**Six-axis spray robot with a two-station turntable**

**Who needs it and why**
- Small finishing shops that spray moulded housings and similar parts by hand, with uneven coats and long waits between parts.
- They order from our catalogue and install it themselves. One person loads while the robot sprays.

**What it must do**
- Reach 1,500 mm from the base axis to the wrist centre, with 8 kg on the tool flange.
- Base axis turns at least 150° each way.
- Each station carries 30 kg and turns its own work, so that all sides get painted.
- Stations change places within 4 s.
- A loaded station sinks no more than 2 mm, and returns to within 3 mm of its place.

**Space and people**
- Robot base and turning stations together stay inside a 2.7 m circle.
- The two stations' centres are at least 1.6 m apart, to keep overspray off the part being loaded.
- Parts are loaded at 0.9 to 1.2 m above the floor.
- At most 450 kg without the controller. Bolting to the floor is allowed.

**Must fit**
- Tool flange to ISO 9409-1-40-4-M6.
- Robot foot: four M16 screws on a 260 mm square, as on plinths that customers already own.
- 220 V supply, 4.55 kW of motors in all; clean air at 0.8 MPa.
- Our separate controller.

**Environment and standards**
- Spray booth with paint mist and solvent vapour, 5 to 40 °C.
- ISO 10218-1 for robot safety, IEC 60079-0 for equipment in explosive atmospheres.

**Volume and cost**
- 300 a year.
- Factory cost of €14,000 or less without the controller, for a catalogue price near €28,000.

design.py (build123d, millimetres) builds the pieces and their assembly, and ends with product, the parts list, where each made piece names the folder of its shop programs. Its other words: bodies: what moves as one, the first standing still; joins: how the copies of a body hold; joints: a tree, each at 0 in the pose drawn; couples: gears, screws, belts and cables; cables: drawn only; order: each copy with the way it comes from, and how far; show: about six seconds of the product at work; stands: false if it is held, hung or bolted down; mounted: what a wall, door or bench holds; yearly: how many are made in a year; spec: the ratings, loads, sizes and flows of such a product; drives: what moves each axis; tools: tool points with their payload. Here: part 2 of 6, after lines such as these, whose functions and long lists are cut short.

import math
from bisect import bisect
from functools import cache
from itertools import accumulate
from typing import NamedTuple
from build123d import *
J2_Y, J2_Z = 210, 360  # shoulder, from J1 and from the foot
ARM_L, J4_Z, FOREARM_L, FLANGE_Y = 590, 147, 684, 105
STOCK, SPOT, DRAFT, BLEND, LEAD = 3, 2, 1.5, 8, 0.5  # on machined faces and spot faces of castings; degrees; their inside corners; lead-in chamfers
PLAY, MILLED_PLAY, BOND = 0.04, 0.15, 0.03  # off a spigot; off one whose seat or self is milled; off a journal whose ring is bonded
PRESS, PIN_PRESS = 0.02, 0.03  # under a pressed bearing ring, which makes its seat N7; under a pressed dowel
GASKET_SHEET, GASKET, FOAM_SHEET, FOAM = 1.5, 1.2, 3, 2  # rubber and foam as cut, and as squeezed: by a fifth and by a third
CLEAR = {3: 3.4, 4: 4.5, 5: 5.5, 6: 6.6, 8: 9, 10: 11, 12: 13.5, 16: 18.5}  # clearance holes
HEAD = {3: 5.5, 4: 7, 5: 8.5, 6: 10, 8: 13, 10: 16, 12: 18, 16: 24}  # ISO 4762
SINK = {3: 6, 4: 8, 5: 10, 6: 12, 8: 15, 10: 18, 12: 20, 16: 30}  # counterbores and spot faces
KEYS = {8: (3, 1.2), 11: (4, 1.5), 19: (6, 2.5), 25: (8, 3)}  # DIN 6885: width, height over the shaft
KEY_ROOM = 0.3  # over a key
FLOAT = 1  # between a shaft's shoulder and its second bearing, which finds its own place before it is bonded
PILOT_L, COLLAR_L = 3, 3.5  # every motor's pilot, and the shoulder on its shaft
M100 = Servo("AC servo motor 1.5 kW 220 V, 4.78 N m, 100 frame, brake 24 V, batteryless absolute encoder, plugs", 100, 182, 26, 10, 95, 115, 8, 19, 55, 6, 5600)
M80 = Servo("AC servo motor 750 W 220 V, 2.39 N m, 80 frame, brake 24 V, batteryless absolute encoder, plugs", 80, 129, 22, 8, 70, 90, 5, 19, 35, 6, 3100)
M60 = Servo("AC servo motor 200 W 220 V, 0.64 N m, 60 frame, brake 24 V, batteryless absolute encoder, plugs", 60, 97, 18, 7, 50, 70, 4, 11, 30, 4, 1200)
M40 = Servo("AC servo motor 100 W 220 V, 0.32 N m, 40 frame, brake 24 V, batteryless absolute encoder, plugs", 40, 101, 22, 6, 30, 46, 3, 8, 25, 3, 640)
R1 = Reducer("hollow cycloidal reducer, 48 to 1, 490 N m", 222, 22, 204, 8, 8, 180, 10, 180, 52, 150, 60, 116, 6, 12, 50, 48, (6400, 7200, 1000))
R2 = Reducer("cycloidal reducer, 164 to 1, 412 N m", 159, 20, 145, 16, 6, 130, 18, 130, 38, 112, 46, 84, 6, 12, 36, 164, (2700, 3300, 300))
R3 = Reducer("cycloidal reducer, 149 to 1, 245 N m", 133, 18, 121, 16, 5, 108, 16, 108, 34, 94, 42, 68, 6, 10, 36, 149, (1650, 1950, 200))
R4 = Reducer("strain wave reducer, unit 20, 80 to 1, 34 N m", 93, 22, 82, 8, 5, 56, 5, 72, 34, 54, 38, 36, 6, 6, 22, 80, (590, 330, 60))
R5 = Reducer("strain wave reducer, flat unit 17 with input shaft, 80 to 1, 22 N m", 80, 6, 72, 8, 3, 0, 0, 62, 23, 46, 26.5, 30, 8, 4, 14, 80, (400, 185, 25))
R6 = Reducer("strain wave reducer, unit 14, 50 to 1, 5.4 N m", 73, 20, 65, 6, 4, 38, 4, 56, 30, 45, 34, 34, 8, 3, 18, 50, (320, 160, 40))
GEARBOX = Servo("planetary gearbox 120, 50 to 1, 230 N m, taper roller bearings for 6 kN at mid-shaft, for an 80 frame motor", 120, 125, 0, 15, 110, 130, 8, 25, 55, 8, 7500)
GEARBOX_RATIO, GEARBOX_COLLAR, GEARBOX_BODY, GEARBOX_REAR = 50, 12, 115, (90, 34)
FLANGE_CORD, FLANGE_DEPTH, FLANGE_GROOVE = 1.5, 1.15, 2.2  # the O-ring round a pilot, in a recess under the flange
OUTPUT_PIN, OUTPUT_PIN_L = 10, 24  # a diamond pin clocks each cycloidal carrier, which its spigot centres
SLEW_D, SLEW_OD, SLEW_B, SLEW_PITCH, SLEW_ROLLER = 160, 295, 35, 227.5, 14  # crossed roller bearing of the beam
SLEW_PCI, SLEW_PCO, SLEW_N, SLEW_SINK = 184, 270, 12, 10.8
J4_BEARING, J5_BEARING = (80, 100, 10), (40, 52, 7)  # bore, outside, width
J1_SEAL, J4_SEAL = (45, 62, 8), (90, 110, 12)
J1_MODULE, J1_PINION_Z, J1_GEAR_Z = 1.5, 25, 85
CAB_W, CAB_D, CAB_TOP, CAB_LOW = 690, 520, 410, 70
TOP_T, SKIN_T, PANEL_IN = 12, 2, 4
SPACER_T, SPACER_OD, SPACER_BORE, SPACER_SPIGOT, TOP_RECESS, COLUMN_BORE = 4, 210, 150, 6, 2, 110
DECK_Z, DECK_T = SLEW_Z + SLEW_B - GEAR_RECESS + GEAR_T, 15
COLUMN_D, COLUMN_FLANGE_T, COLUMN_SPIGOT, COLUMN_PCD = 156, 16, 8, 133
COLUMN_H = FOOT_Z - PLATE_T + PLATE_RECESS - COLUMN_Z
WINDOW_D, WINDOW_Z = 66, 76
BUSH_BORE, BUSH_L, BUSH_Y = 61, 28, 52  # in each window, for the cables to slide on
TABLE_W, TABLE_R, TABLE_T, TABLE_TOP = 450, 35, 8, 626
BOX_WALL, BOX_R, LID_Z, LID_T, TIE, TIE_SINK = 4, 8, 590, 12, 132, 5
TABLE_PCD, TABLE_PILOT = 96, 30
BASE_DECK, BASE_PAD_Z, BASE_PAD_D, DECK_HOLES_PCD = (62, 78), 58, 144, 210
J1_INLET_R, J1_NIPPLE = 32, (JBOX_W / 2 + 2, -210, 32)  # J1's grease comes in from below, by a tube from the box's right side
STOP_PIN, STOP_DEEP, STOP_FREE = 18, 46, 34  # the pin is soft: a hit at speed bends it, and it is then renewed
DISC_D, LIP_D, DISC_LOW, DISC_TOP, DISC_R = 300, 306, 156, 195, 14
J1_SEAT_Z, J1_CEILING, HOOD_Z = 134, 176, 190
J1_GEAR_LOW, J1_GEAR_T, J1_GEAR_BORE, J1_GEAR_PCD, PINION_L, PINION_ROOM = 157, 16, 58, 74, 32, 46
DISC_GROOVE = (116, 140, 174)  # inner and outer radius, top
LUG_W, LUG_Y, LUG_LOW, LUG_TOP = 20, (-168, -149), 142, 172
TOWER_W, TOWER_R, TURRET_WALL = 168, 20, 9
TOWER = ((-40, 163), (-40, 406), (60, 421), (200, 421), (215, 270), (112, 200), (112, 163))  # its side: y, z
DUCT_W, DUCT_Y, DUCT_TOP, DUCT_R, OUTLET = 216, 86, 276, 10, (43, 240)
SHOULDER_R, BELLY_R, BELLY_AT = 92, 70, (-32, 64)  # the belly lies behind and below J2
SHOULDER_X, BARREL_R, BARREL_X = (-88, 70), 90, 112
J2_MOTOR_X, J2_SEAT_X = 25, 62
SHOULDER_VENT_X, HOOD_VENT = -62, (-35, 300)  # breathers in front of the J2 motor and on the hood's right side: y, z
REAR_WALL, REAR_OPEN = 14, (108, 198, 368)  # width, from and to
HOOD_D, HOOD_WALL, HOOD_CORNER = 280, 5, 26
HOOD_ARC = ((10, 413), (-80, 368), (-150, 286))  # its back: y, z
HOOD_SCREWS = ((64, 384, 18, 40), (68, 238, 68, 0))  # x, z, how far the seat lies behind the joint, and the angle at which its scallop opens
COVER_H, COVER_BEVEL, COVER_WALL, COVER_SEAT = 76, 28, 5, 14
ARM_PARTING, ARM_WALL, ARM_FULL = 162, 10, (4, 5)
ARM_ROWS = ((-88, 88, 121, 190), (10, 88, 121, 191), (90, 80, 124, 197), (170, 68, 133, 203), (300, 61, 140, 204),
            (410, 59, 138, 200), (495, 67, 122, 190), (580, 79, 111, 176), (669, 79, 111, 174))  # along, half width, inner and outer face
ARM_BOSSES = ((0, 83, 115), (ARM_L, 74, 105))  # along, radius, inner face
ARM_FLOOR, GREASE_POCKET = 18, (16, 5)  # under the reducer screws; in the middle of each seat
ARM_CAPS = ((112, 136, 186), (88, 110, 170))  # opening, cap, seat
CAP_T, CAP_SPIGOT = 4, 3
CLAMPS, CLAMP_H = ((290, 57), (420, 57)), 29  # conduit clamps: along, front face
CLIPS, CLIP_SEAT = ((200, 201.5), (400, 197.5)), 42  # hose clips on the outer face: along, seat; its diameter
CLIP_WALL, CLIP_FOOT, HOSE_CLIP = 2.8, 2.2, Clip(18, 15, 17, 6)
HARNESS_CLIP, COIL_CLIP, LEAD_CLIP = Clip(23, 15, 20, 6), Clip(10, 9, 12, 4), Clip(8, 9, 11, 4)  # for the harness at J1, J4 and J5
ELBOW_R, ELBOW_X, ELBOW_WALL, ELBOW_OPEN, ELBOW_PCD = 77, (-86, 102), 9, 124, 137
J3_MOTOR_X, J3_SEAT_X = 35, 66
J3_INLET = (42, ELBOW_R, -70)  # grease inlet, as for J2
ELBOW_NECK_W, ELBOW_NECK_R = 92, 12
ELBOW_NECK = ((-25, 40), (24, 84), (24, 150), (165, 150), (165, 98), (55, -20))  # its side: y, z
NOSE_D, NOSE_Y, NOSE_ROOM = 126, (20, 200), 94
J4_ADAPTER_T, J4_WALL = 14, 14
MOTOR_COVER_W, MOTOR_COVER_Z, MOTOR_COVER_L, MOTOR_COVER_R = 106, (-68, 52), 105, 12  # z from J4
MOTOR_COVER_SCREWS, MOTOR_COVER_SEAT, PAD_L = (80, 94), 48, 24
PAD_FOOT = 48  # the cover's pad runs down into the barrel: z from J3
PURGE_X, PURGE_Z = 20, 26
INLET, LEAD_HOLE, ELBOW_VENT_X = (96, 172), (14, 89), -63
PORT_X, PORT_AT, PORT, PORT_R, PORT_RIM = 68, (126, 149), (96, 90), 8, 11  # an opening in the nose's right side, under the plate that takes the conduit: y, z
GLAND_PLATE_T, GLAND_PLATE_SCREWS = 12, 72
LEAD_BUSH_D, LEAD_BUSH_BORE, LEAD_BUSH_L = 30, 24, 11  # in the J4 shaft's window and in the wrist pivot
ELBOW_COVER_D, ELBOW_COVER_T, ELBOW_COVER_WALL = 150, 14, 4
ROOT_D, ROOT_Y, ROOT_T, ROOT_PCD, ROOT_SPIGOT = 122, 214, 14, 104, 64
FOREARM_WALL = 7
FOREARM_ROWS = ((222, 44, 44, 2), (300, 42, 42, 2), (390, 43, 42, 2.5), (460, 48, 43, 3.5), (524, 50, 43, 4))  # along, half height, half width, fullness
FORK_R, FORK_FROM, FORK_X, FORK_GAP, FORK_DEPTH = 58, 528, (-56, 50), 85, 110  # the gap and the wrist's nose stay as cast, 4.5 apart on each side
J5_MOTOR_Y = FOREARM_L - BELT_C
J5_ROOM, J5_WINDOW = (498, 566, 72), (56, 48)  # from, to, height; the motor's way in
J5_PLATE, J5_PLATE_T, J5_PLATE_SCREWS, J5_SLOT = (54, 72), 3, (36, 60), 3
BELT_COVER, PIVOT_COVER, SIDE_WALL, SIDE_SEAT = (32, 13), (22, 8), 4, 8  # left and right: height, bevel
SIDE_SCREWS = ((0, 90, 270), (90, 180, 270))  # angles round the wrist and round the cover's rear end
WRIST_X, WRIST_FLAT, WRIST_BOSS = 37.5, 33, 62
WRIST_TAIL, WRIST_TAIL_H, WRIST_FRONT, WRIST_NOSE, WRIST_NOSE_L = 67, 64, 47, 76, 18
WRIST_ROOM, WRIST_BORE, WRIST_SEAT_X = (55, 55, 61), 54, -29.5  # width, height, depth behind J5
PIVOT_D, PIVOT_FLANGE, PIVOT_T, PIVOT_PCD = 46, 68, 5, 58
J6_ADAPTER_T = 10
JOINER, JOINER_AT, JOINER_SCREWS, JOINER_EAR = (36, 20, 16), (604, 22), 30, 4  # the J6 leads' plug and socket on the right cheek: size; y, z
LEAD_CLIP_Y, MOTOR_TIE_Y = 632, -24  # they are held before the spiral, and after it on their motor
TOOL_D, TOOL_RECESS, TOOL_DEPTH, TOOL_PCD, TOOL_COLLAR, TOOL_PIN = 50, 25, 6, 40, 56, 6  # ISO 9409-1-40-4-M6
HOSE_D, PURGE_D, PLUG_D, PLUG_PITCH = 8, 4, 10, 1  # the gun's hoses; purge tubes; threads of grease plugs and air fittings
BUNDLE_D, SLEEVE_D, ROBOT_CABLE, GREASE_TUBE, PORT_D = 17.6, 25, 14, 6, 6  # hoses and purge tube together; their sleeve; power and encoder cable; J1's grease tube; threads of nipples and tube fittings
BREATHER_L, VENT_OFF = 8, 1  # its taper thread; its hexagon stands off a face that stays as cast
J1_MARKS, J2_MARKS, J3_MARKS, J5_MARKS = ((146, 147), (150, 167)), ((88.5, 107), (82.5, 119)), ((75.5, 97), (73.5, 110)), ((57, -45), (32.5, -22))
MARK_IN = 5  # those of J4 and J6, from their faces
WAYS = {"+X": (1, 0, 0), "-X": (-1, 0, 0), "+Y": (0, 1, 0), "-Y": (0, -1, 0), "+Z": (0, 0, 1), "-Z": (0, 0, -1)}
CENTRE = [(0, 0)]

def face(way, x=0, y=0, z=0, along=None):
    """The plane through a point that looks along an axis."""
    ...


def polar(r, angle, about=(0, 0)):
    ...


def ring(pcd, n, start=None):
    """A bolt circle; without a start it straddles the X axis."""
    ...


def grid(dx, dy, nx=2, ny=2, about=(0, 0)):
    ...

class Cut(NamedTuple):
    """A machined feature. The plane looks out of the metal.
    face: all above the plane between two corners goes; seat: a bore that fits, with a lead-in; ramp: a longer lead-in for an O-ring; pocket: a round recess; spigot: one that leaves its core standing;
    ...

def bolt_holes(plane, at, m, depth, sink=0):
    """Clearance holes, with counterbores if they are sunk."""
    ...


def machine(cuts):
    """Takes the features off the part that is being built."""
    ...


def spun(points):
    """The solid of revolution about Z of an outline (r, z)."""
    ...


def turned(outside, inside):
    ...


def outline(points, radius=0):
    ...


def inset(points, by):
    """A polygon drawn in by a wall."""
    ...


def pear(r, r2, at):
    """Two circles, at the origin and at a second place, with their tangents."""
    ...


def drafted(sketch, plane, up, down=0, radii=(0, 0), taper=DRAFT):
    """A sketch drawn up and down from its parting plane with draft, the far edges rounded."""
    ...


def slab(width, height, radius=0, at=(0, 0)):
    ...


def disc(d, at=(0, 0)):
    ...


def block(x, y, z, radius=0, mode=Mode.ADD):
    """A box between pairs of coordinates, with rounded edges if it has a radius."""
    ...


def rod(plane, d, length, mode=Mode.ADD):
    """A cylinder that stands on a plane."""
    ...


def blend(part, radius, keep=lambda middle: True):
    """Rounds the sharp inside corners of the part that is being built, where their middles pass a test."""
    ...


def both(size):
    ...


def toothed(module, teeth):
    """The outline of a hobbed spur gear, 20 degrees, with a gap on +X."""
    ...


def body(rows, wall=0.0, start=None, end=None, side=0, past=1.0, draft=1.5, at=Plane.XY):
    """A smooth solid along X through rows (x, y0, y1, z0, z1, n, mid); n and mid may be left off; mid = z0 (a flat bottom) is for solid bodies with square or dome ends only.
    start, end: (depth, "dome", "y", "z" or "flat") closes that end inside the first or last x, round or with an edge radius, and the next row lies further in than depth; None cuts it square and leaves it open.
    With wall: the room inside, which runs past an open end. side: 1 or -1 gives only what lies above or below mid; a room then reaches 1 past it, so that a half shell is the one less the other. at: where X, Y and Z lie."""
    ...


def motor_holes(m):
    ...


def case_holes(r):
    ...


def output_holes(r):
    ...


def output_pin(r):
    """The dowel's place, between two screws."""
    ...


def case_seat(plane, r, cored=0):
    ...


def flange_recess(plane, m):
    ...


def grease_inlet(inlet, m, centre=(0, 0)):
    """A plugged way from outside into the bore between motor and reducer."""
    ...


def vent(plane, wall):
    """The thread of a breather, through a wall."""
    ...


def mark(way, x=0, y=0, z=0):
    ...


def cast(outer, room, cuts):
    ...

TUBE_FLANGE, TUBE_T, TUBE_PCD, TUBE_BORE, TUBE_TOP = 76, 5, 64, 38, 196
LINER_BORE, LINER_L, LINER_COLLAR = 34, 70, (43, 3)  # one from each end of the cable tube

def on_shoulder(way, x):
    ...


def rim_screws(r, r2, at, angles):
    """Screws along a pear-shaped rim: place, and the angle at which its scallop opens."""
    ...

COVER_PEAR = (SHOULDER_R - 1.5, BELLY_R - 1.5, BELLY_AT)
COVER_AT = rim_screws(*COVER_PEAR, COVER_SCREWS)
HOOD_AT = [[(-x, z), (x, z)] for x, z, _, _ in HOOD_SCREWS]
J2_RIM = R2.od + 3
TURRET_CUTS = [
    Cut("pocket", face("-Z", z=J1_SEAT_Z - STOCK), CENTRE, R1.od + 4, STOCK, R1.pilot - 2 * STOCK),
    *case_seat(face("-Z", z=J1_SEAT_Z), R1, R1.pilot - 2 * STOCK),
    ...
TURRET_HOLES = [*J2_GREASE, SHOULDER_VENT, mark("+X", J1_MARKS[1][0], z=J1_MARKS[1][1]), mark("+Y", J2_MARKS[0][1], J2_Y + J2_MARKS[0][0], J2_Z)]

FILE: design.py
@cache
def turret_body():
    side, fall = face("+X"), math.tan(math.radians(DRAFT))
    with BuildPart() as part:
        add(spun([(0, J1_SEAT_Z - STOCK), (R1.od / 2, J1_SEAT_Z - STOCK), (R1.od / 2, DISC_LOW), (LIP_D / 2, DISC_LOW), (LIP_D / 2, DISC_LOW + 3), (DISC_D / 2, DISC_LOW + 7), (DISC_D / 2, DISC_TOP + 1), (0, DISC_TOP + 1)]))
        fillet(part.edges().sort_by(Axis.Z)[-1], DISC_R)
        with BuildSketch(Plane.XZ):  # the disc's top falls to both sides, for draft
            add(outline([(-LIP_D, DISC_TOP - LIP_D * fall), (0, DISC_TOP), (LIP_D, DISC_TOP - LIP_D * fall), (0, 2 * DISC_TOP)]))
        extrude(amount=LIP_D, both=True, mode=Mode.SUBTRACT)
        with BuildPart() as tower:
            add(drafted(outline(TOWER, TOWER_R + 4), side, TOWER_W / 2, TOWER_W / 2, (TOWER_R, TOWER_R)))
            add(drafted(slab(DUCT_Y + 40, DUCT_TOP - DISC_LOW - 16, DUCT_R + 6, ((DUCT_Y - 40) / 2, (DUCT_TOP + DISC_LOW + 16) / 2)), side, DUCT_W / 2, DUCT_W / 2, (DUCT_R, DUCT_R)))
            with BuildSketch():  # the hood's face, with its stock
                add(outline([(-LIP_D, -5.5 + LIP_D * fall), (0, -5.5), (LIP_D, -5.5 + LIP_D * fall), (0, -LIP_D)]))
            extrude(amount=2 * J2_Z, mode=Mode.SUBTRACT)
        add(drafted(pear(SHOULDER_R, BELLY_R, BELLY_AT), on_shoulder("-X", 0), STOCK - SHOULDER_X[0], SHOULDER_X[1], (0, 12), 1))
        add(drafted(disc(2 * BARREL_R), on_shoulder("+X", 0), BARREL_X + STOCK, taper=1))
        blend(part, 5, lambda middle: middle.Z > DISC_TOP - 8)
        lug = [(LUG_Y[0], LUG_LOW), (LUG_Y[1], LUG_LOW), (LUG_Y[1], DISC_LOW + 1), (LUG_Y[1] + 5, DISC_LOW + 1), (LUG_Y[1] + 5, LUG_TOP + 8), (LUG_Y[0], LUG_TOP - 8)]
        add(drafted(outline(lug), side, LUG_W / 2, LUG_W / 2, taper=2))
    return part.part


@cache
def turret_room():
    w, (open_w, open_low, open_top), (r0, r1, top) = TURRET_WALL, REAR_OPEN, DISC_GROOVE
    with BuildPart() as part:
        add(drafted(outline(inset(TOWER, w + 1), TOWER_R - 4), face("+X"), TOWER_W / 2 - w, TOWER_W / 2 - w, (TOWER_R - w, TOWER_R - w)))
        block(both(LIP_D), (REAR_WALL, LIP_D), (DISC_TOP - 1, 2 * J2_Z), mode=Mode.INTERSECT)
        block(both(DUCT_W - 2 * w - 4), (REAR_WALL + 4, DUCT_Y - w - 3), (DISC_TOP + 8, DUCT_TOP - w - 3), 5)
        with BuildSketch(on_shoulder("-X", SHOULDER_X[0] + 16)):
            add(pear(SHOULDER_R - w - 2, BELLY_R - w - 2, BELLY_AT))
        extrude(amount=SHOULDER_X[0] + 16 - SHOULDER_X[1] + w + 3)
        with BuildSketch(on_shoulder("-X", SHOULDER_X[0] + 16)):
            add(pear(SHOULDER_R - 16, BELLY_R - 16, BELLY_AT))
        extrude(amount=16 + STOCK)
        rod(on_shoulder("+X", J2_MOTOR_X - STOCK), 2 * BARREL_R - 2, BARREL_X, Mode.SUBTRACT)  # the wall that carries motor and reducer
        with Locations(on_shoulder("+X", 0).location):
            seat, floor = J2_SEAT_X + STOCK, J2_SEAT_X - R2.pilot_l - 1 + STOCK
            add(spun([(0, J2_MOTOR_X - 10), (M100.pilot / 2 - STOCK, J2_MOTOR_X - 10), (M100.pilot / 2 - STOCK, floor), (R2.pilot / 2 - STOCK, floor), (R2.pilot / 2 - STOCK, seat),
                      (J2_RIM / 2 - STOCK, seat), (J2_RIM / 2 - STOCK, BARREL_X + STOCK), (0, BARREL_X + STOCK)]))
        with BuildSketch(face("-Y", y=REAR_WALL + 2)):
            add(slab(open_w, open_top - open_low, 12, (0, (open_top + open_low) / 2)))
        extrude(amount=REAR_WALL + 10)
        low, hole = J1_SEAT_Z - STOCK, J1_SEAL[0] / 2 - 2.5
        add(spun([(0, low), (R1.pilot / 2 - STOCK, low), (R1.pilot / 2 - STOCK, J1_SEAT_Z + R1.pilot_l + 1), (R1.pilot / 2 - STOCK - 2, J1_CEILING - 5), (R1.pilot / 2 - 10, J1_CEILING),
                  (hole, J1_CEILING), (hole, open_low + 4), (0, open_low + 4)]))  # the gears' room
        add(spun([(R1.od / 2, DISC_LOW), (r1 + 1, DISC_LOW), (r1, top - 4), (r1 - 4, top), (r0, top), (R1.od / 2, top - 5)]))
    return part.part


def make_turret():
    return cast(turret_body(), turret_room(), TURRET_CUTS + TURRET_HOLES)


# ---------------------------------------------------------------- hood over the J1 motor, in the turret's coordinates
HOOD_LOW, HOOD_HOLE = HOOD_Z + FOAM, 7
HOOD_CUTS = [
    Cut("face", face("+Y", y=-GASKET), [(-88, -416), (88, -HOOD_LOW + 8)], 0, 2 * STOCK + 1),
    Cut("face", face("-Z", z=HOOD_LOW), [(-88, -4), (88, 144)], 0, 8),
    *[Cut("pocket", face("-Y", y=-seat - SPOT), at, SINK[6], SPOT) for at, (_, _, seat, _) in zip(HOOD_AT, HOOD_SCREWS)],
]
HOOD_VENT_HOLE = vent(face("+X", TOWER_W / 2, *HOOD_VENT), HOOD_WALL)
HOOD_HOLES = [*[Cut("drill", face("+Y", y=-GASKET), [(x, -z) for x, z in at], HOOD_HOLE, seat - GASKET) for at, (_, _, seat, _) in zip(HOOD_AT, HOOD_SCREWS)], HOOD_VENT_HOLE]


def hood_plan(by, front):
    half, fall = TOWER_W / 2 - by, math.tan(math.radians(DRAFT))
    with BuildSketch() as sketch:
        Circle(HOOD_D / 2 - by)
        add(outline([(-half - front * fall, front), (-half + HOOD_D * fall, -HOOD_D), (half - HOOD_D * fall, -HOOD_D), (half + front * fall, front)]), mode=Mode.INTERSECT)
        fillet(sketch.vertices().sort_by(Axis.Y)[:2], HOOD_CORNER - by)
    return sketch.sketch


def hood_form(by, low):
    """The hood's outer body, drawn in by a wall."""
    front, arc = STOCK - GASKET, Edge.make_three_point_arc(*HOOD_ARC)
    with BuildPart() as part:
        with BuildSketch(Plane.XY.offset(low)):
            add(hood_plan(by, front))
        extrude(amount=HOOD_ARC[0][1])
        with BuildSketch(Plane.YZ):
            add(disc(2 * (arc.radius - by), (arc.arc_center.X, arc.arc_center.Y)))
        extrude(amount=TOWER_W, both=True, mode=Mode.INTERSECT)
        fillet([e for e in part.faces().sort_by(Axis.Z)[-1].edges() if e.center().Y < front - 1], TOWER_R - by)
    return part.part


@cache
def hood_body():
    with BuildPart() as part:
        add(hood_form(0, HOOD_LOW - 8))
        with BuildSketch(Plane.YZ):  # the stock on its lower edge has draft
            add(outline([(10, HOOD_LOW - 5.8), (-HOOD_D / 2 - 5, HOOD_LOW - 2), (-HOOD_D / 2 - 5, 0), (10, 0)]))
        extrude(amount=TOWER_W, both=True, mode=Mode.SUBTRACT)
        for x, z, seat, angle in HOOD_SCREWS:
            with Locations(face("-Y").location):
                add(scallops([((x, z), angle), ((-x, z), 180 - angle)], SINK[6] + 6, HOOD_D / 2, seat + SPOT), mode=Mode.SUBTRACT)
    return part.part


@cache
def hood_room():
    with BuildPart() as part:
        add(hood_form(HOOD_WALL, HOOD_LOW - 8))
        for x, z, _, angle in HOOD_SCREWS:  # screw bosses, joined to the side walls
            with Locations(face("-Y").location):
                add(scallops([((x, z), angle), ((-x, z), 180 - angle)], SINK[6] + 4 + 2 * HOOD_WALL, HOOD_D / 2, -STOCK), mode=Mode.SUBTRACT)
    return part.part


def make_hood():
    return cast(hood_body(), hood_room(), HOOD_CUTS + HOOD_HOLES)


# ---------------------------------------------------------------- dished covers with scallops for their screws; the joint face is z = 0
def dish(shape, height, bevel, by):
    r, r2, at = shape
    with BuildPart() as part:
        add(drafted(pear(r - by, r2 - by, at), face("+Z", z=-STOCK), height - bevel + STOCK - by / 3, taper=2))
        extrude(part.faces().sort_by(Axis.Z)[-1], amount=bevel - 2 * by / 3, taper=36)
        fillet(part.faces().sort_by(Axis.Z)[-1].edges(), bevel / 3)
        fillet([e for e in part.edges() if abs(e.center().Z - (height - bevel - by / 3)) < 0.01], bevel * 0.6)
    return part.part


def scallops(screws, d, top, low):
    with BuildPart() as part:
        for at, angle in screws:
            with BuildSketch(Plane.XY.offset(top)):
                with Locations(Location((*polar(d, angle, at), 0), angle)):
                    SlotCenterToCenter(2 * d, d + 2 * (top - low) * math.tan(math.radians(DRAFT)))
            extrude(amount=low - top, taper=DRAFT)
    return part.part


def dish_body(shape, height, bevel, screws, m, seat):
    with BuildPart() as part:
        add(dish(shape, height, bevel, 0))
        add(scallops(screws, SINK[m] + 2, height, seat + SPOT), mode=Mode.SUBTRACT)
    return part.part


def dish_room(shape, height, bevel, screws, m, wall):
    with BuildPart() as part:
        add(dish(shape, height, bevel, wall))
        add(scallops(screws, SINK[m] + 2 * wall, height, -STOCK - 1), mode=Mode.SUBTRACT)
    return part.part


def dish_cuts(corners, screws, m, seat):
    return [Cut("face", face("-Z"), corners, 0, STOCK + 1),
            Cut("drill", face("-Z"), [(x, -y) for (x, y), _ in screws], CLEAR[m], seat + SPOT),
            Cut("pocket", face("+Z", z=seat + SPOT), [p for p, _ in screws], SINK[m], SPOT)]


SHOULDER_COVER_CUTS = dish_cuts([(-103, -135), (93, 93)], COVER_AT, 5, COVER_SEAT)
SIDE_PEAR = (FORK_R - 1.5, FORK_R - 1.5, (FORK_FROM - FOREARM_L, 0))
FORK_CORNERS = [(FORK_FROM - FOREARM_L - FORK_R - 2, -FORK_R - 2), (FORK_R + 2, FORK_R + 2)]
SIDE_AT = rim_screws(*SIDE_PEAR, SIDE_SCREWS)
SIDE_COVER_CUTS = dish_cuts(FORK_CORNERS, SIDE_AT, 4, SIDE_SEAT)


def shoulder_cover_body():
    return dish_body(COVER_PEAR, COVER_H, COVER_BEVEL, COVER_AT, 5, COVER_SEAT)


def shoulder_cover_room():
    return dish_room(COVER_PEAR, COVER_H, COVER_BEVEL, COVER_AT, 5, COVER_WALL)


def make_shoulder_cover():
    return cast(shoulder_cover_body(), shoulder_cover_room(), SHOULDER_COVER_CUTS)


def side_cover_body(size):
    return dish_body(SIDE_PEAR, *size, SIDE_AT, 4, SIDE_SEAT)


def side_cover_room(size):
    return dish_room(SIDE_PEAR, *size, SIDE_AT, 4, SIDE_WALL)


def make_belt_cover():
    return cast(side_cover_body(BELT_COVER), side_cover_room(BELT_COVER), SIDE_COVER_CUTS)


def make_pivot_cover():
    return cast(side_cover_body(PIVOT_COVER), side_cover_room(PIVOT_COVER), SIDE_COVER_CUTS)


# ---------------------------------------------------------------- lower arm: z runs from J2 to J3
ARM_FRAME = Plane((0, 0, 0), x_dir=(0, 0, 1), z_dir=(1, 0, 0))
ARM_OUT_X = (J2_SEAT_X + R2.out_z, J3_SEAT_X + R3.out_z)
CLAMP_SCREW = 24  # along the arm from the clamp's middle
CLIP_SHIFT = 5  # the hoses, behind the middle of a clip's seat


def cap_holes(cap):
    return ring((cap[0] + cap[1]) / 2, 4)


def arm_hub_cuts(k, r):
    (z, radius, inner), (opening, cap, seat), out = ARM_BOSSES[k], ARM_CAPS[k], ARM_OUT_X[k]
    nose, floor = min(inner, out - 3), out + ARM_FLOOR
    return [Cut("pocket", face("-X", nose - 2 * STOCK, z=z), CENTRE, 2 * radius + 6, 2 * STOCK),
            Cut("seat", face("-X", nose, z=z), CENTRE, r.out, out - nose),
            Cut("drill", face("-X", out, z=z), output_holes(r), CLEAR[r.out_screw], ARM_FLOOR + STOCK + 1),
            Cut("ream", face("-X", out, z=z), output_pin(r), OUTPUT_PIN, ARM_FLOOR + STOCK + 1),
            Cut("pocket", face("+X", seat + 22, z=z), CENTRE, cap + 1, 22, opening - 2 * STOCK),
            Cut("seat", face("+X", seat, z=z), CENTRE, opening, 16, opening - 2 * STOCK),
            Cut("pocket", face("+X", floor + 3 * STOCK, z=z), CENTRE, opening - 2, 3 * STOCK),
            Cut("tap", face("+X", seat, z=z), cap_holes(ARM_CAPS[k]), 4, 10)]


ARM_PLUGS = [Cut("tap", face("-X", out + GREASE_POCKET[1], z=z), CENTRE, PLUG_D, ARM_FLOOR, pitch=PLUG_PITCH) for (z, _, _), out in zip(ARM_BOSSES, ARM_OUT_X)]
ARM_POCKETS = [Cut("point", plug.plane.offset(20), CENTRE, GREASE_POCKET[0], 20) for plug in ARM_PLUGS]
ARM_MARKS = [mark("+Y", x, r, z) for (r, x), z in ((J2_MARKS[1], 0), (J3_MARKS[1], ARM_L))]
ARM_CUTS = [*arm_hub_cuts(0, R2), *arm_hub_cuts(1, R3),
            *[cut for z, y in CLAMPS for cut in (Cut("face", face("+Y", ARM_PARTING, y, z), [(-45, -34), (45, 34)], 0, 8),
                                                 Cut("tap", face("+Y", ARM_PARTING, y, z), grid(0, 2 * CLAMP_SCREW, 1), 5, 12))],
            *[cut for z, x in CLIPS for cut in (Cut("pocket", face("+X", x + 5, z=z), CENTRE, CLIP_SEAT, 5),
                                                Cut("tap", face("+X", x, z=z), [(HOSE_CLIP.reach - CLIP_SHIFT, 0)], HOSE_CLIP.screw, ARM_WALL))]]


def arm_loft(wall):
    rows = [(z, -half, half, inner, outer, ARM_FULL, ARM_PARTING) for z, half, inner, outer in ARM_ROWS]
    return body(rows, wall, (ARM_ROWS[0][1], "z"), (ARM_ROWS[-1][1], "z"), draft=2, at=ARM_FRAME)


@cache
def arm_body():
    with BuildPart() as part:
        add(arm_loft(0))
        for (z, radius, inner), out, r in zip(ARM_BOSSES, ARM_OUT_X, (R2, R3)):
            nose = min(inner, out - 3) - STOCK
            steps = [(radius - 1, inner), (r.body / 2, inner), (r.body / 2 - 0.5, nose)] if nose < inner - STOCK else [(radius - 1, nose)]
            with Locations(face("+X", z=z).location):
                add(spun([(0, ARM_PARTING - 10), (radius, ARM_PARTING - 10), *steps, (0, nose)]))
        blend(part, BLEND, lambda middle: middle.X > ARM_BOSSES[0][2] + 1)
    return part.part


@cache
def arm_room():
    with BuildPart() as part:
        add(arm_loft(ARM_WALL))
        for (z, _, _), (opening, cap, seat), out in zip(ARM_BOSSES, ARM_CAPS, ARM_OUT_X):
            rod(face("+X", seat - 15, z=z), cap + 8, 40, Mode.SUBTRACT)  # rim for the cap
            rod(face("-X", out + ARM_FLOOR + STOCK, z=z), opening + 14, 40, Mode.SUBTRACT)  # floor for the reducer's screws
            rod(face("+X", out + ARM_FLOOR + STOCK, z=z), opening - 2 * STOCK, 70)
        for z, y in CLAMPS:  # pads behind the conduit clamps
            block((ARM_PARTING - 8, ARM_PARTING + 8), (y - 17, y + 10), (z - 34, z + 34), 3, Mode.SUBTRACT)
    return part.part


def make_lower_arm():
    return cast(arm_body(), arm_room(), ARM_CUTS + ARM_POCKETS + ARM_PLUGS + ARM_MARKS)


# ---------------------------------------------------------------- elbow: x is J3, y runs along J4
def on_nose(way, y):
    return face(way, y=y, z=J4_Z)


J3_RIM = R3.od + 5
J4_SEAT_Y = NOSE_Y[0] + J4_ADAPTER_T + R4.flange
J4_BEARING_Y = NOSE_Y[1] - J4_SEAL[2] - J4_BEARING[2]
MOTOR_COVER_MID = sum(MOTOR_COVER_Z) / 2
MOTOR_COVER_H = MOTOR_COVER_Z[1] - MOTOR_COVER_Z[0]
MOTOR_COVER_AT = grid(*MOTOR_COVER_SCREWS, about=(0, MOTOR_COVER_MID))
PORT_FACE, PORT_W, PORT_H = face("+X", PORT_X, *PORT_AT), PORT[0] + 2 * PORT_RIM, PORT[1] + 2 * PORT_RIM
PORT_SCREWS = grid(GLAND_PLATE_SCREWS, PORT[1] + PORT_RIM) + grid(PORT[0] + PORT_RIM, 0, 2, 1)
J4_DRIVE_SEAT = Cut("seat", on_nose("-Y", J4_SEAT_Y), CENTRE, R4.body, J4_WALL + 1, R4.body - 2 * STOCK)
J4_DRIVE_THREADS = Cut("tap", on_nose("-Y", J4_SEAT_Y), case_holes(R4), R4.screw, J4_WALL + 1)
ELBOW_CUTS = [
    Cut("pocket", face("+X", ELBOW_X[1] + STOCK), CENTRE, 2 * ELBOW_R + 4, STOCK, J3_RIM - 2 * STOCK),
    Cut("pocket", face("+X", ELBOW_X[1]), CENTRE, J3_RIM, ELBOW_X[1] - J3_SEAT_X, R3.pilot - 2 * STOCK),
    *case_seat(face("+X", J3_SEAT_X), R3),
    Cut("seat", face("+X", J3_SEAT_X - R3.pilot_l - 1), CENTRE, M80.pilot, J3_SEAT_X - R3.pilot_l - J3_MOTOR_X + STOCK),
    Cut("tap", face("+X", J3_SEAT_X), case_holes(R3), R3.screw, 14),
    Cut("face", PORT_FACE, [(-PORT_W / 2 - 2, -PORT_H / 2 - 2), (PORT_W / 2 + 2, PORT_H / 2 + 2)], 0, STOCK + 1),
    Cut("tap", PORT_FACE, PORT_SCREWS, 4, 9),
    Cut("pocket", face("-X", ELBOW_X[0] - STOCK), CENTRE, 2 * ELBOW_R + 4, STOCK, ELBOW_OPEN),
    Cut("pocket", face("-X", J3_MOTOR_X - STOCK), CENTRE, 112, STOCK, M80.pilot),
    flange_recess(face("-X", J3_MOTOR_X), M80),
    Cut("tap", face("-X", J3_MOTOR_X), motor_holes(M80), M80.screw, 9),  # blind, for the grease behind them
    Cut("tap", face("-X", ELBOW_X[0]), ring(ELBOW_PCD, 6), 4, 11),
    Cut("face", on_nose("-Y", NOSE_Y[0]), [(-66, MOTOR_COVER_Z[0] - 1), (66, 66)], 0, 6),
    Cut("pocket", on_nose("-Y", NOSE_Y[0]), CENTRE, R4.od + 1, J4_SEAT_Y - NOSE_Y[0], R4.body - 2 * STOCK),
    J4_DRIVE_SEAT,
    J4_DRIVE_THREADS,
    Cut("tap", on_nose("-Y", NOSE_Y[0]), MOTOR_COVER_AT, 6, 13),
    Cut("drill", face("-Y", y=NOSE_Y[0], z=LEAD_HOLE[1]), CENTRE, LEAD_HOLE[0], 54),
    Cut("pocket", on_nose("+Y", NOSE_Y[1] + 6), CENTRE, NOSE_D + 16, 6),
    Cut("seat", on_nose("+Y", NOSE_Y[1]), CENTRE, J4_SEAL[1], J4_SEAL[2], NOSE_ROOM),
    Cut("seat", on_nose("+Y", NOSE_Y[1] - J4_SEAL[2]), CENTRE, J4_BEARING[1] - PRESS, J4_BEARING[2], NOSE_ROOM),
]
J3_GREASE = grease_inlet(J3_INLET, M80)
ELBOW_VENT = vent(face("+Y", ELBOW_VENT_X, ELBOW_R), ELBOW_WALL + 3)
ELBOW_HOLES = [*J3_GREASE, ELBOW_VENT, mark("+Y", J3_MARKS[0][1], J3_MARKS[0][0]), mark("+X", NOSE_D / 2, NOSE_Y[1] - MARK_IN, J4_Z)]

@cache
def elbow_body():
    side, fall = face("+X"), math.tan(math.radians(DRAFT))
    rear, front, r = NOSE_Y[0] - 5, NOSE_Y[1] + 5, NOSE_D / 2
    with BuildPart() as part:
        add(drafted(disc(2 * ELBOW_R), side, ELBOW_X[1] + STOCK, STOCK - ELBOW_X[0], taper=1))
        add(drafted(outline(ELBOW_NECK, ELBOW_NECK_R + 3), side, ELBOW_NECK_W / 2, ELBOW_NECK_W / 2, (ELBOW_NECK_R, ELBOW_NECK_R)))
        blend(part, BLEND)
        with BuildPart() as nose:
            with Locations(on_nose("+Y", 0).location):
                add(spun([(0, rear), (r - 13, rear), (r - 12, rear + PAD_L), (r - 2, rear + PAD_L + 26), (r - 2, front - 60), (r, front - 40), (r, front), (0, front)]))
            with BuildSketch(on_nose("-Y", rear + PAD_L + 4)):  # pad for the motor cover
                low, high, half = PAD_FOOT - J4_Z, MOTOR_COVER_Z[1] + 1, MOTOR_COVER_W / 2
                add(outline([(-half, low), (half, low), (half, high), (0, high + half * fall), (-half, high)], MOTOR_COVER_R))
            extrude(amount=PAD_L + 4)
            with BuildSketch():  # its end faces have draft in their stock
                add(outline([(0, rear), (2 * r, rear + 2 * r * fall), (2 * r, front - 2 * r * fall), (0, front), (-2 * r, front - 2 * r * fall), (-2 * r, rear + 2 * r * fall)]))
            extrude(amount=2 * J4_Z, mode=Mode.INTERSECT)
        add(drafted(slab(PORT_W + 4, PORT_H + 4, PORT_R + PORT_RIM + 2, PORT_AT), side, PORT_X + STOCK))
    return part.part


@cache
def elbow_room():
    w, wall_y = ELBOW_WALL, J4_SEAT_Y + J4_WALL
    with BuildPart() as part:
        add(drafted(outline(inset(ELBOW_NECK, w), ELBOW_NECK_R - 3), face("+X"), ELBOW_NECK_W / 2 - w + 1, ELBOW_NECK_W / 2 - w + 1, (5, 5)))
        rod(face("+X", J3_MOTOR_X - STOCK), 2 * ELBOW_R - 2, ELBOW_X[1], Mode.SUBTRACT)  # the wall that carries the J3 drive
        rod(on_nose("-Y", wall_y), NOSE_ROOM + 10, wall_y, Mode.SUBTRACT)  # the ring that carries the J4 drive
        for x, z in MOTOR_COVER_AT[::2]:
            rod(face("-Y", x, NOSE_Y[0] + 20, J4_Z + z), 18, 20, Mode.SUBTRACT)
        with Locations(face("+X").location):
            left, seat, floor, wall = ELBOW_X[0], J3_SEAT_X + STOCK, J3_SEAT_X - R3.pilot_l - 1 + STOCK, J3_MOTOR_X - STOCK
            add(spun([(0, left - STOCK), (ELBOW_OPEN / 2, left - STOCK), (ELBOW_OPEN / 2, left + 14), (ELBOW_R - w - 2, left + 22), (ELBOW_R - w - 3, wall - 4), (ELBOW_R - w - 7, wall), (0, wall)]))  # the barrel's wall thickens toward its riser
            add(spun([(0, floor), (R3.pilot / 2 - STOCK, floor), (R3.pilot / 2 - STOCK, seat), (J3_RIM / 2 - STOCK, seat), (J3_RIM / 2 - STOCK, ELBOW_X[1] + STOCK), (0, ELBOW_X[1] + STOCK)]))
        with Locations(on_nose("+Y", 0).location):
            rim, hole, room = R4.od / 2 - STOCK, R4.body / 2 - STOCK, NOSE_D / 2 - w - 2
            add(spun([(0, NOSE_Y[0] - 5), (rim, NOSE_Y[0] - 5), (rim, J4_SEAT_Y - STOCK), (hole, J4_SEAT_Y - STOCK), (hole, wall_y), (room - 5, wall_y), (room - 1, wall_y + 6), (room - 1, J4_BEARING_Y - 14),
                      (NOSE_ROOM / 2, J4_BEARING_Y - 8), (NOSE_ROOM / 2, NOSE_Y[1] + 5), (0, NOSE_Y[1] + 5)]))
        extrude(PORT_FACE.offset(STOCK).location * slab(*PORT, PORT_R), amount=PORT_X - 7, dir=WAYS["-X"])
    return part.part


def make_elbow():
    return cast(elbow_body(), elbow_room(), ELBOW_CUTS + ELBOW_HOLES)


# ---------------------------------------------------------------- cover of the J4 motor: J4 is z, the joint face z = 0
MOTOR_COVER_CUTS = [
    Cut("face", face("-Z"), [(-56, -56), (56, 72)], 0, STOCK + 1),
    Cut("drill", face("-Z"), [(x, -y) for x, y in MOTOR_COVER_AT], CLEAR[6], MOTOR_COVER_SEAT),
    Cut("pocket", face("+Z", z=MOTOR_COVER_L), MOTOR_COVER_AT, SINK[6], MOTOR_COVER_L - MOTOR_COVER_SEAT),
    Cut("tap", face("+Z", z=MOTOR_COVER_L), grid(2 * PURGE_X, 0, 2, 1, (0, PURGE_Z)), PLUG_D, 6, pitch=PLUG_PITCH),
]


def motor_cover_body():
    return drafted(slab(MOTOR_COVER_W, MOTOR_COVER_H, MOTOR_COVER_R, (0, MOTOR_COVER_MID)), face("+Z", z=-STOCK), MOTOR_COVER_L + STOCK, radii=(4, 0), taper=1)


def motor_cover_room():
    w = COVER_WALL
    with BuildPart() as part:
        add(drafted(slab(MOTOR_COVER_W - 2 * w, MOTOR_COVER_H - 2 * w, MOTOR_COVER_R - w, (0, MOTOR_COVER_MID)), face("+Z", z=-STOCK), MOTOR_COVER_L + STOCK - w, radii=(3, 0), taper=1))
        with BuildSketch(Plane.XY.offset(-STOCK)):  # screw bosses in the corners
            with Locations(*[(x + math.copysign(6, x), y + math.copysign(6, y)) for x, y in MOTOR_COVER_AT]):
                RectangleRounded(30, 30, 9)
        extrude(amount=MOTOR_COVER_L, mode=Mode.SUBTRACT)
    return part.part


def make_motor_cover():
    return cast(motor_cover_body(), motor_cover_room(), MOTOR_COVER_CUTS)


# ---------------------------------------------------------------- forearm: y is J4
def on_fork(way, y=FOREARM_L):
    return face(way, FORK_X[way == "+X"], y)


FOREARM_FRAME = Plane((0, 0, 0), x_dir=(0, 1, 0), z_dir=(1, 0, 0))
ROOT_BORE = ROOT_SPIGOT - 14
LEAD_CLIP_SEAT = face("+X", FORK_X[1], LEAD_CLIP_Y, JOINER_AT[1], "-Z")
PIVOT_SEAT = Cut("seat", on_fork("+X"), CENTRE, PIVOT_D, FORK_X[1] - FORK_GAP / 2 + 1, PIVOT_D - 2 * STOCK)
FOREARM_CUTS = [
    Cut("face", on_fork("-X"), FORK_CORNERS, 0, STOCK + 1),
    Cut("seat", on_fork("-X"), CENTRE, R5.body, -FORK_X[0] - FORK_GAP / 2 + 1, R5.body - 2 * STOCK),
    Cut("tap", on_fork("-X"), case_holes(R5), R5.screw, 8),
    Cut("tap", on_fork("-X", J5_MOTOR_Y), grid(*J5_PLATE_SCREWS), 4, 9),
    Cut("tap", on_fork("-X"), [p for p, _ in SIDE_AT], 4, 9),
    Cut("face", on_fork("+X"), FORK_CORNERS, 0, STOCK + 1),
    PIVOT_SEAT,
    Cut("tap", on_fork("+X"), ring(PIVOT_PCD, 4), 4, 11),
    Cut("tap", on_fork("+X"), [p for p, _ in SIDE_AT], 4, 11),
    Cut("tap", face("+X", FORK_X[1], *JOINER_AT), grid(0, JOINER_SCREWS, 1), 3, 11),
    Cut("tap", LEAD_CLIP_SEAT, [(LEAD_CLIP.reach, 0)], LEAD_CLIP.screw, 11),
    Cut("pocket", face("-Y", y=ROOT_Y - 9), CENTRE, ROOT_D + 6, 6),
    Cut("spigot", face("-Y", y=ROOT_Y - 3), CENTRE, ROOT_D + 6, 3, ROOT_SPIGOT - MILLED_PLAY),
    Cut("back", face("-Y", y=ROOT_Y + ROOT_T), CENTRE, ROOT_D + 6, 6, ROOT_PCD - HEAD[6] - 3),
    Cut("drill", face("-Y", y=ROOT_Y), ring(ROOT_PCD, 8), CLEAR[6], ROOT_T),
]
FOREARM_MARK = mark("+Z", J5_MARKS[0][1], FOREARM_L, J5_MARKS[0][0])


def forearm_loft(wall):
    return body([(y, -high, high, -wide, wide, n, 0) for y, high, wide, n in FOREARM_ROWS], wall, past=4, draft=2, at=FOREARM_FRAME)


@cache
def forearm_body():
    r, front, fall = ROOT_D / 2, ROOT_Y + ROOT_T + STOCK, math.tan(math.radians(DRAFT))
    with BuildPart() as part:
        with Locations(face("+Y").location):
            add(spun([(0, ROOT_Y - 8), (r, ROOT_Y - 8), (r, front), (0, front)]))
        with BuildSketch(Plane.XY.offset(-r)):  # the stock on both its faces has draft
            add(outline([(-2 * r, ROOT_Y - 8 + 2 * r * fall), (0, ROOT_Y - 8), (2 * r, ROOT_Y - 8 + 2 * r * fall), (2 * r, front - 2 * r * fall), (0, front), (-2 * r, front - 2 * r * fall)]))
        extrude(amount=2 * r, mode=Mode.INTERSECT)
        add(forearm_loft(0))
        add(drafted(pear(FORK_R, FORK_R, SIDE_PEAR[2]), face("+X", y=FOREARM_L), FORK_X[1] + STOCK, STOCK - FORK_X[0]))
        blend(part, 2 * BLEND, lambda middle: middle.Y > FOREARM_L / 2)
    return part.part


@cache
def forearm_room():
    (rear, front, high), ends = J5_ROOM, (FORK_X[0] - STOCK, FORK_X[1] + STOCK)
    with BuildPart() as part:
        add(forearm_loft(FOREARM_WALL))
        block(both(ROOT_D), (ROOT_Y + ROOT_T, FOREARM_L), both(ROOT_D), mode=Mode.INTERSECT)
        rod(face("+Y", y=ROOT_Y - 8), ROOT_BORE, ROOT_T + 12)
        block((FORK_X[0] + 13, FORK_X[1] - 12), (rear, front), both(high + 14), 6)  # the J5 motor's room
        with BuildSketch(face("+X", ends[0], J5_MOTOR_Y)):
            add(slab(*J5_WINDOW, 4, ((J5_WINDOW[1] - J5_WINDOW[0]) / 2, 0)))
        extrude(amount=30)
        with BuildSketch(face("-X", ends[1], (rear + front) / 2)):
            add(slab(front - rear - 4, high, 12))
        extrude(amount=30)
        with BuildSketch(Plane.XY.offset(-FORK_R - 1)):  # the fork's gap
            add(slab(FORK_GAP, 2 * FORK_DEPTH, 6, (0, FOREARM_L)))
        extrude(amount=2 * FORK_R + 2)
        rod(face("+X", ends[0], FOREARM_L), R5.body - 2 * STOCK, 30)
        rod(face("-X", ends[1], FOREARM_L), PIVOT_D - 2 * STOCK, 30)
    return part.part


def make_forearm():
    return cast(forearm_body(), forearm_room(), [*FOREARM_CUTS, FOREARM_MARK])


# ---------------------------------------------------------------- wrist body: x is J5, y is J6
J5_OUT_X = FORK_X[0] - R5.flange + R5.out_z
J5_OUTPUT_HOLES = Cut("drill", face("-X", J5_OUT_X), output_holes(R5), CLEAR[R5.out_screw], 12)
J5_BEARING_SEAT = Cut("seat", face("+X", WRIST_X), CENTRE, J5_BEARING[1] - PRESS, J5_BEARING[2], J5_BEARING[1] - 10)
WRIST_CUTS = [
    Cut("pocket", face("-X", -WRIST_X - 2 * STOCK), CENTRE, WRIST_BOSS + 4, 2 * STOCK),
    Cut("seat", face("-X", -WRIST_X), CENTRE, R5.out, WRIST_X + J5_OUT_X),
    J5_OUTPUT_HOLES,
    Cut("pocket", face("+X", WRIST_X + STOCK), CENTRE, WRIST_BOSS + 4, STOCK),
    J5_BEARING_SEAT,
    Cut("pocket", face("+X", WRIST_X - J5_BEARING[2]), CENTRE, J5_BEARING[1] - 4, 7, J5_BEARING[1] - 10),
    Cut("pocket", face("+X", -WRIST_ROOM[0] / 2 + 1), CENTRE, 40, -WRIST_ROOM[0] / 2 + 1 - WRIST_SEAT_X),
    Cut("pocket", face("+Y", y=WRIST_FRONT + 5), CENTRE, WRIST_NOSE + 4, 5),
    Cut("seat", face("+Y", y=WRIST_FRONT), CENTRE, WRIST_BORE, WRIST_NOSE_L + 3, WRIST_BORE - 2 * STOCK),
    Cut("tap", face("+Y", y=WRIST_FRONT), case_holes(R6), R6.screw, 12),
]
WRIST_VENT = vent(face("-Y", y=-WRIST_TAIL - VENT_OFF), WRIST_TAIL - WRIST_ROOM[2])
WRIST_HOLES = [WRIST_VENT, mark("+Z", J5_MARKS[1][1], z=J5_MARKS[1][0])]


@cache
def wrist_body():
    side, r, fall = face("+X"), WRIST_NOSE / 2, math.tan(math.radians(DRAFT))
    with BuildPart() as part:
        with Locations(face("+Y").location):
            add(spun([(0, WRIST_FRONT - WRIST_NOSE_L - 8), (r - 8, WRIST_FRONT - WRIST_NOSE_L - 8), (r, WRIST_FRONT - WRIST_NOSE_L + 2), (r, WRIST_FRONT + 4), (0, WRIST_FRONT + 4)]))
        with BuildSketch(Plane.XY.offset(-r)):  # the stock on its face has draft
            add(outline([(-2 * r, WRIST_FRONT + 4 - 2 * r * fall), (0, WRIST_FRONT + 4), (2 * r, WRIST_FRONT + 4 - 2 * r * fall), (0, 3 * r)]))
        extrude(amount=2 * r, mode=Mode.SUBTRACT)
        add(drafted(slab(WRIST_TAIL + 44, WRIST_TAIL_H + 2, 14, ((44 - WRIST_TAIL) / 2, 0)), side, WRIST_FLAT, WRIST_FLAT, (7, 7)))
        add(drafted(disc(WRIST_BOSS), side, WRIST_X + STOCK, WRIST_X + STOCK))
    return part.part


@cache
def wrist_room():
    wide, high, deep = WRIST_ROOM
    with BuildPart() as part:
        block(both(wide), (-deep, WRIST_FRONT - WRIST_NOSE_L + 3), both(high), 5)
        rod(face("+Y", y=WRIST_FRONT - WRIST_NOSE_L - 4), WRIST_BORE - 2 * STOCK, WRIST_NOSE_L + 8)
        rod(face("+X"), J5_BEARING[1] - 10, WRIST_X + STOCK)
    return part.part


def make_wrist_body():
    return cast(wrist_body(), wrist_room(), WRIST_CUTS + WRIST_HOLES)


# ================================================================ turned pieces: steps (diameter, up to z) outside and inside
def lathed(steps, cuts=()):
    with BuildPart() as part:
        add(turned(*steps))
        machine(cuts)
    return part.part


COLUMN_SEAT = COLUMN_SPIGOT + COLUMN_FLANGE_T
COLUMN = [(SLEW_D - PLAY, COLUMN_SPIGOT), (SPACER_OD, COLUMN_SEAT), (COLUMN_D - MILLED_PLAY, COLUMN_H)], [(COLUMN_BORE, COLUMN_H)]
COLUMN_CUTS = [Cut("drill", face("-Z", z=COLUMN_SPIGOT), ring(SLEW_PCI, SLEW_N // 2), CLEAR[10], COLUMN_FLANGE_T),
               Cut("tap", face("+Z", z=COLUMN_H), ring(COLUMN_PCD, 8), 10, 21),
               *[Cut("pocket", face(way, y=side * COLUMN_D / 2, z=WINDOW_Z), CENTRE, WINDOW_D, 36) for way, side in (("-Y", -1), ("+Y", 1))]]
WINDOW_BUSH = [(WINDOW_D - MILLED_PLAY, BUSH_L)], [(BUSH_BORE, BUSH_L)]
SPACER_L = TOP_RECESS + SPACER_T
SPACER = [(SPACER_OD - MILLED_PLAY, SPACER_L), (SLEW_D - PLAY, SPACER_L + SPACER_SPIGOT)], [(SPACER_BORE, SPACER_L + SPACER_SPIGOT)]  # it centres the bearing in the top's recess
SPACER_CUTS = bolt_holes(face("+Z", z=SPACER_L), ring(SLEW_PCI, SLEW_N // 2, 0), 10, SPACER_L)


def make_bearing_spacer():
    return lathed(SPACER, SPACER_CUTS)


def make_column():
    return lathed(COLUMN, COLUMN_CUTS)


def make_window_bush():
    return lathed(WINDOW_BUSH)


TUBE_Z = BASE_PAD_Z - GASKET - TUBE_T
TUBE_L = round(TUBE_TOP - TUBE_Z)
CABLE_TUBE = [(TUBE_FLANGE, TUBE_T), (R1.centre - PLAY, TUBE_T + 10), (J1_SEAL[0], TUBE_L, 1.5)], [(TUBE_BORE, TUBE_L, 1)]
CABLE_TUBE_CUTS = [*bolt_holes(face("-Z"), ring(TUBE_PCD, 4), 5, TUBE_T), Cut("tap", face("-Z"), [(J1_INLET_R, 0)], PORT_D, TUBE_T)]


def make_cable_tube():
    return lathed(CABLE_TUBE, CABLE_TUBE_CUTS)


TUBE_LINER = [(TUBE_BORE - MILLED_PLAY, LINER_L), (LINER_COLLAR[0], LINER_L + LINER_COLLAR[1])], [(LINER_BORE, LINER_L + LINER_COLLAR[1], 2)]
LEAD_BUSH = [(LEAD_BUSH_D - MILLED_PLAY, LEAD_BUSH_L)], [(LEAD_BUSH_BORE, LEAD_BUSH_L, 2)]


def make_tube_liner():
    return lathed(TUBE_LINER)


def make_lead_bush():
    return lathed(LEAD_BUSH)


STOP_PIN_L = STOP_DEEP + STOP_FREE
J1_STOP_PIN = [(STOP_PIN - PLAY, STOP_PIN_L)], [(0, STOP_PIN_L)]


def make_j1_stop_pin():
    return lathed(J1_STOP_PIN)


def cap_steps(cap):
    return [(cap[0] - 0.1, CAP_SPIGOT), (cap[1], CAP_SPIGOT + CAP_T, 1)], [(0, CAP_SPIGOT + CAP_T)]


def cap_cuts(cap):
    return bolt_holes(face("+Z", z=CAP_SPIGOT + CAP_T), cap_holes(cap), 4, CAP_T)


def make_shoulder_cap():
    return lathed(cap_steps(ARM_CAPS[0]), cap_cuts(ARM_CAPS[0]))


def make_elbow_cap():
    return lathed(cap_steps(ARM_CAPS[1]), cap_cuts(ARM_CAPS[1]))


ELBOW_COVER = [(ELBOW_COVER_D, ELBOW_COVER_T, 1.5)], [(ELBOW_OPEN - 4, ELBOW_COVER_T - ELBOW_COVER_WALL), (0, ELBOW_COVER_T)]
ELBOW_COVER_CUTS = bolt_holes(face("+Z", z=ELBOW_COVER_T), ring(ELBOW_PCD, 6), 4, ELBOW_COVER_T, 4.5)


def make_elbow_cover():
    return lathed(ELBOW_COVER, ELBOW_COVER_CUTS)


def adapter_bore(m, r, length):
    """Seats for the pilots of a motor and a reducer, each behind the recess for its O-ring."""
    return [(m.pilot + 2 * FLANGE_GROOVE, FLANGE_DEPTH), (m.pilot, length - r.pilot_l - 1), (r.pilot, length - FLANGE_DEPTH), (r.pilot + 2 * FLANGE_GROOVE, length)]


ADAPTER = [(R4.od - 0.2, J4_ADAPTER_T)], adapter_bore(M60, R4, J4_ADAPTER_T)
ADAPTER_CUTS = [Cut("tap", face("-Z"), motor_holes(M60), M60.screw, J4_ADAPTER_T), *bolt_holes(face("-Z"), case_holes(R4), R4.screw, J4_ADAPTER_T)]


def make_motor_adapter():
    return lathed(ADAPTER, ADAPTER_CUTS)


J6_ADAPTER_L = PILOT_L + J6_ADAPTER_T
J6_ADAPTER = [(WRIST_BORE - PLAY, PILOT_L), (R6.od, J6_ADAPTER_L)], adapter_bore(M40, R6, J6_ADAPTER_L)
J6_ADAPTER_CUTS = [Cut("tap", face("-Z"), motor_holes(M40), M40.screw, 8), *bolt_holes(face("-Z", z=PILOT_L), case_holes(R6), R6.screw, J6_ADAPTER_T)]
J6_ADAPTER_MARK = mark("+X", R6.od / 2, z=J6_ADAPTER_L - MARK_IN)


def make_wrist_adapter():
    return lathed(J6_ADAPTER, [*J6_ADAPTER_CUTS, J6_ADAPTER_MARK])


J4_OUT_Y = J4_SEAT_Y - R4.flange + R4.out_z
SHAFT_Y, SHAFT_D, SHAFT_WEB, SHAFT_FLANGE_T, SHAFT_WINDOW = J4_OUT_Y - 3, 62, 20, 12, 87
SHAFT_FLAT_L, SHAFT_FLAT = 28, 1  # for the coil's clip, across from the window
SHAFT_CLIP_SEAT = face("+X", SHAFT_D / 2 - SHAFT_FLAT, z=SHAFT_WINDOW, along="+Z")
SHAFT_L = ROOT_Y - SHAFT_Y
J4_SHAFT = ([(SHAFT_D, J4_BEARING_Y - SHAFT_Y - 1), (J4_BEARING[0] - BOND, J4_BEARING_Y + J4_BEARING[2] + FLOAT - SHAFT_Y), (J4_SEAL[0], SHAFT_L - SHAFT_FLANGE_T), (ROOT_D, SHAFT_L)],
            [(R4.out, J4_OUT_Y - SHAFT_Y), (0, SHAFT_WEB), (ROOT_BORE, SHAFT_L - 28), (ROOT_SPIGOT, SHAFT_L)])
J4_SHAFT_CUTS = [*bolt_holes(face("-Z", z=J4_OUT_Y - SHAFT_Y), output_holes(R4), R4.out_screw, SHAFT_WEB - J4_OUT_Y + SHAFT_Y),
                 Cut("tap", face("+Z", z=SHAFT_L), ring(ROOT_PCD, 8), 6, SHAFT_FLANGE_T),
                 Cut("pocket", face("-X", -SHAFT_D / 2, z=SHAFT_WINDOW), CENTRE, LEAD_BUSH_D, LEAD_BUSH_L + 1),
                 Cut("pocket", SHAFT_CLIP_SEAT.offset(SHAFT_FLAT), [(COIL_CLIP.reach / 2, 0)], SHAFT_FLAT_L, SHAFT_FLAT, COIL_CLIP.screw),
                 Cut("tap", SHAFT_CLIP_SEAT, [(COIL_CLIP.reach, 0)], COIL_CLIP.screw, (SHAFT_D - ROOT_BORE) / 2)]
J4_SHAFT_MARK = mark("+X", ROOT_D / 2, z=SHAFT_L - SHAFT_FLANGE_T + MARK_IN)


def make_j4_shaft():
    return lathed(J4_SHAFT, [*J4_SHAFT_CUTS, J4_SHAFT_MARK])


PIVOT_X = WRIST_X - J5_BEARING[2]
PIVOT_L = FORK_X[1] + PIVOT_T - PIVOT_X
PIVOT = [(J5_BEARING[0] - BOND, J5_BEARING[2] + FLOAT), (PIVOT_D - PLAY, PIVOT_L - PIVOT_T), (PIVOT_FLANGE, PIVOT_L)], [(LEAD_BUSH_D, PIVOT_L, 1)]
PIVOT_CUTS = bolt_holes(face("+Z", z=PIVOT_L), ring(PIVOT_PCD, 4), 4, PIVOT_T)


def make_wrist_pivot():
    return lathed(PIVOT, PIVOT_CUTS)


J6_SEAT_Y = WRIST_FRONT + J6_ADAPTER_T
TOOL_SPIGOT, TOOL_SINK = 2, 7
TOOL_L = FLANGE_Y - J6_SEAT_Y - R6.out_z + TOOL_SPIGOT
TOOL_FLANGE = [(R6.centre - PLAY, TOOL_SPIGOT), (TOOL_COLLAR, TOOL_L - TOOL_DEPTH), (TOOL_D - 0.02, TOOL_L)], [(0, TOOL_L - TOOL_DEPTH), (TOOL_RECESS, TOOL_L)]
TOOL_FLANGE_CUTS = [*bolt_holes(face("+Z", z=TOOL_L), output_holes(R6), R6.out_screw, TOOL_L - TOOL_SPIGOT, TOOL_SINK),
                    Cut("tap", face("+Z", z=TOOL_L), ring(TOOL_PCD, 4), 6, TOOL_L - TOOL_SPIGOT),
                    Cut("ream", face("+Z", z=TOOL_L), ring(TOOL_PCD, 2), TOOL_PIN, TOOL_L - TOOL_SPIGOT)]
TOOL_FLANGE_MARK = mark("+X", TOOL_COLLAR / 2, z=TOOL_L - TOOL_DEPTH - MARK_IN)


def make_tool_flange():
    return lathed(TOOL_FLANGE, [*TOOL_FLANGE_CUTS, TOOL_FLANGE_MARK])


TABLE_HUB_D, TABLE_HUB_Z = 116, LID_Z - R4.flange + R4.out_z - 3
TABLE_HUB_T = TABLE_TOP - TABLE_T - TABLE_HUB_Z
TABLE_HUB = [(TABLE_HUB_D, TABLE_HUB_T), (TABLE_PILOT - 10, TABLE_HUB_T + 4)], [(R4.out, 3), (0, TABLE_HUB_T + 4)]
TABLE_HUB_CUTS = [*bolt_holes(face("+Z", z=TABLE_HUB_T), output_holes(R4), R4.out_screw, TABLE_HUB_T - 3, 6.5),
                  Cut("tap", face("+Z", z=TABLE_HUB_T), ring(TABLE_PCD, 4), 6, TABLE_HUB_T)]


def make_table_hub():
    return lathed(TABLE_HUB, TABLE_HUB_CUTS)


# ================================================================ gears
def tip_d(module, teeth):
    return module * (teeth + 2)


def keyway(d, low, high):
    w, over = KEYS[d]
    block((0, d / 2 + over + KEY_ROOM), both(w), (low, high), mode=Mode.SUBTRACT)


def geared(blank, module, teeth, key=0):
    with BuildPart() as part:
        add(blank)
        extrude(toothed(module, teeth), amount=100, dir=(0, 0, 1), mode=Mode.INTERSECT)
        if key:
            keyway(key, 0, 100)
    return part.part


J1_PINION = [(tip_d(J1_MODULE, J1_PINION_Z), PINION_L)], [(M80.shaft, PINION_L)]
J1_GEAR = [(tip_d(J1_MODULE, J1_GEAR_Z), J1_GEAR_T)], [(J1_GEAR_BORE, J1_GEAR_T)]
J1_GEAR_CUTS = bolt_holes(face("+Z", z=J1_GEAR_T), ring(J1_GEAR_PCD, 6), 5, J1_GEAR_T, 5.5)
BEAM_PINION_HUB = GEARBOX.reach - GEARBOX_COLLAR + 0.5
BEAM_PINION_L = DECK_Z - 2 - (CAB_TOP - TOP_T + GEARBOX_COLLAR)  # it ends just under the deck
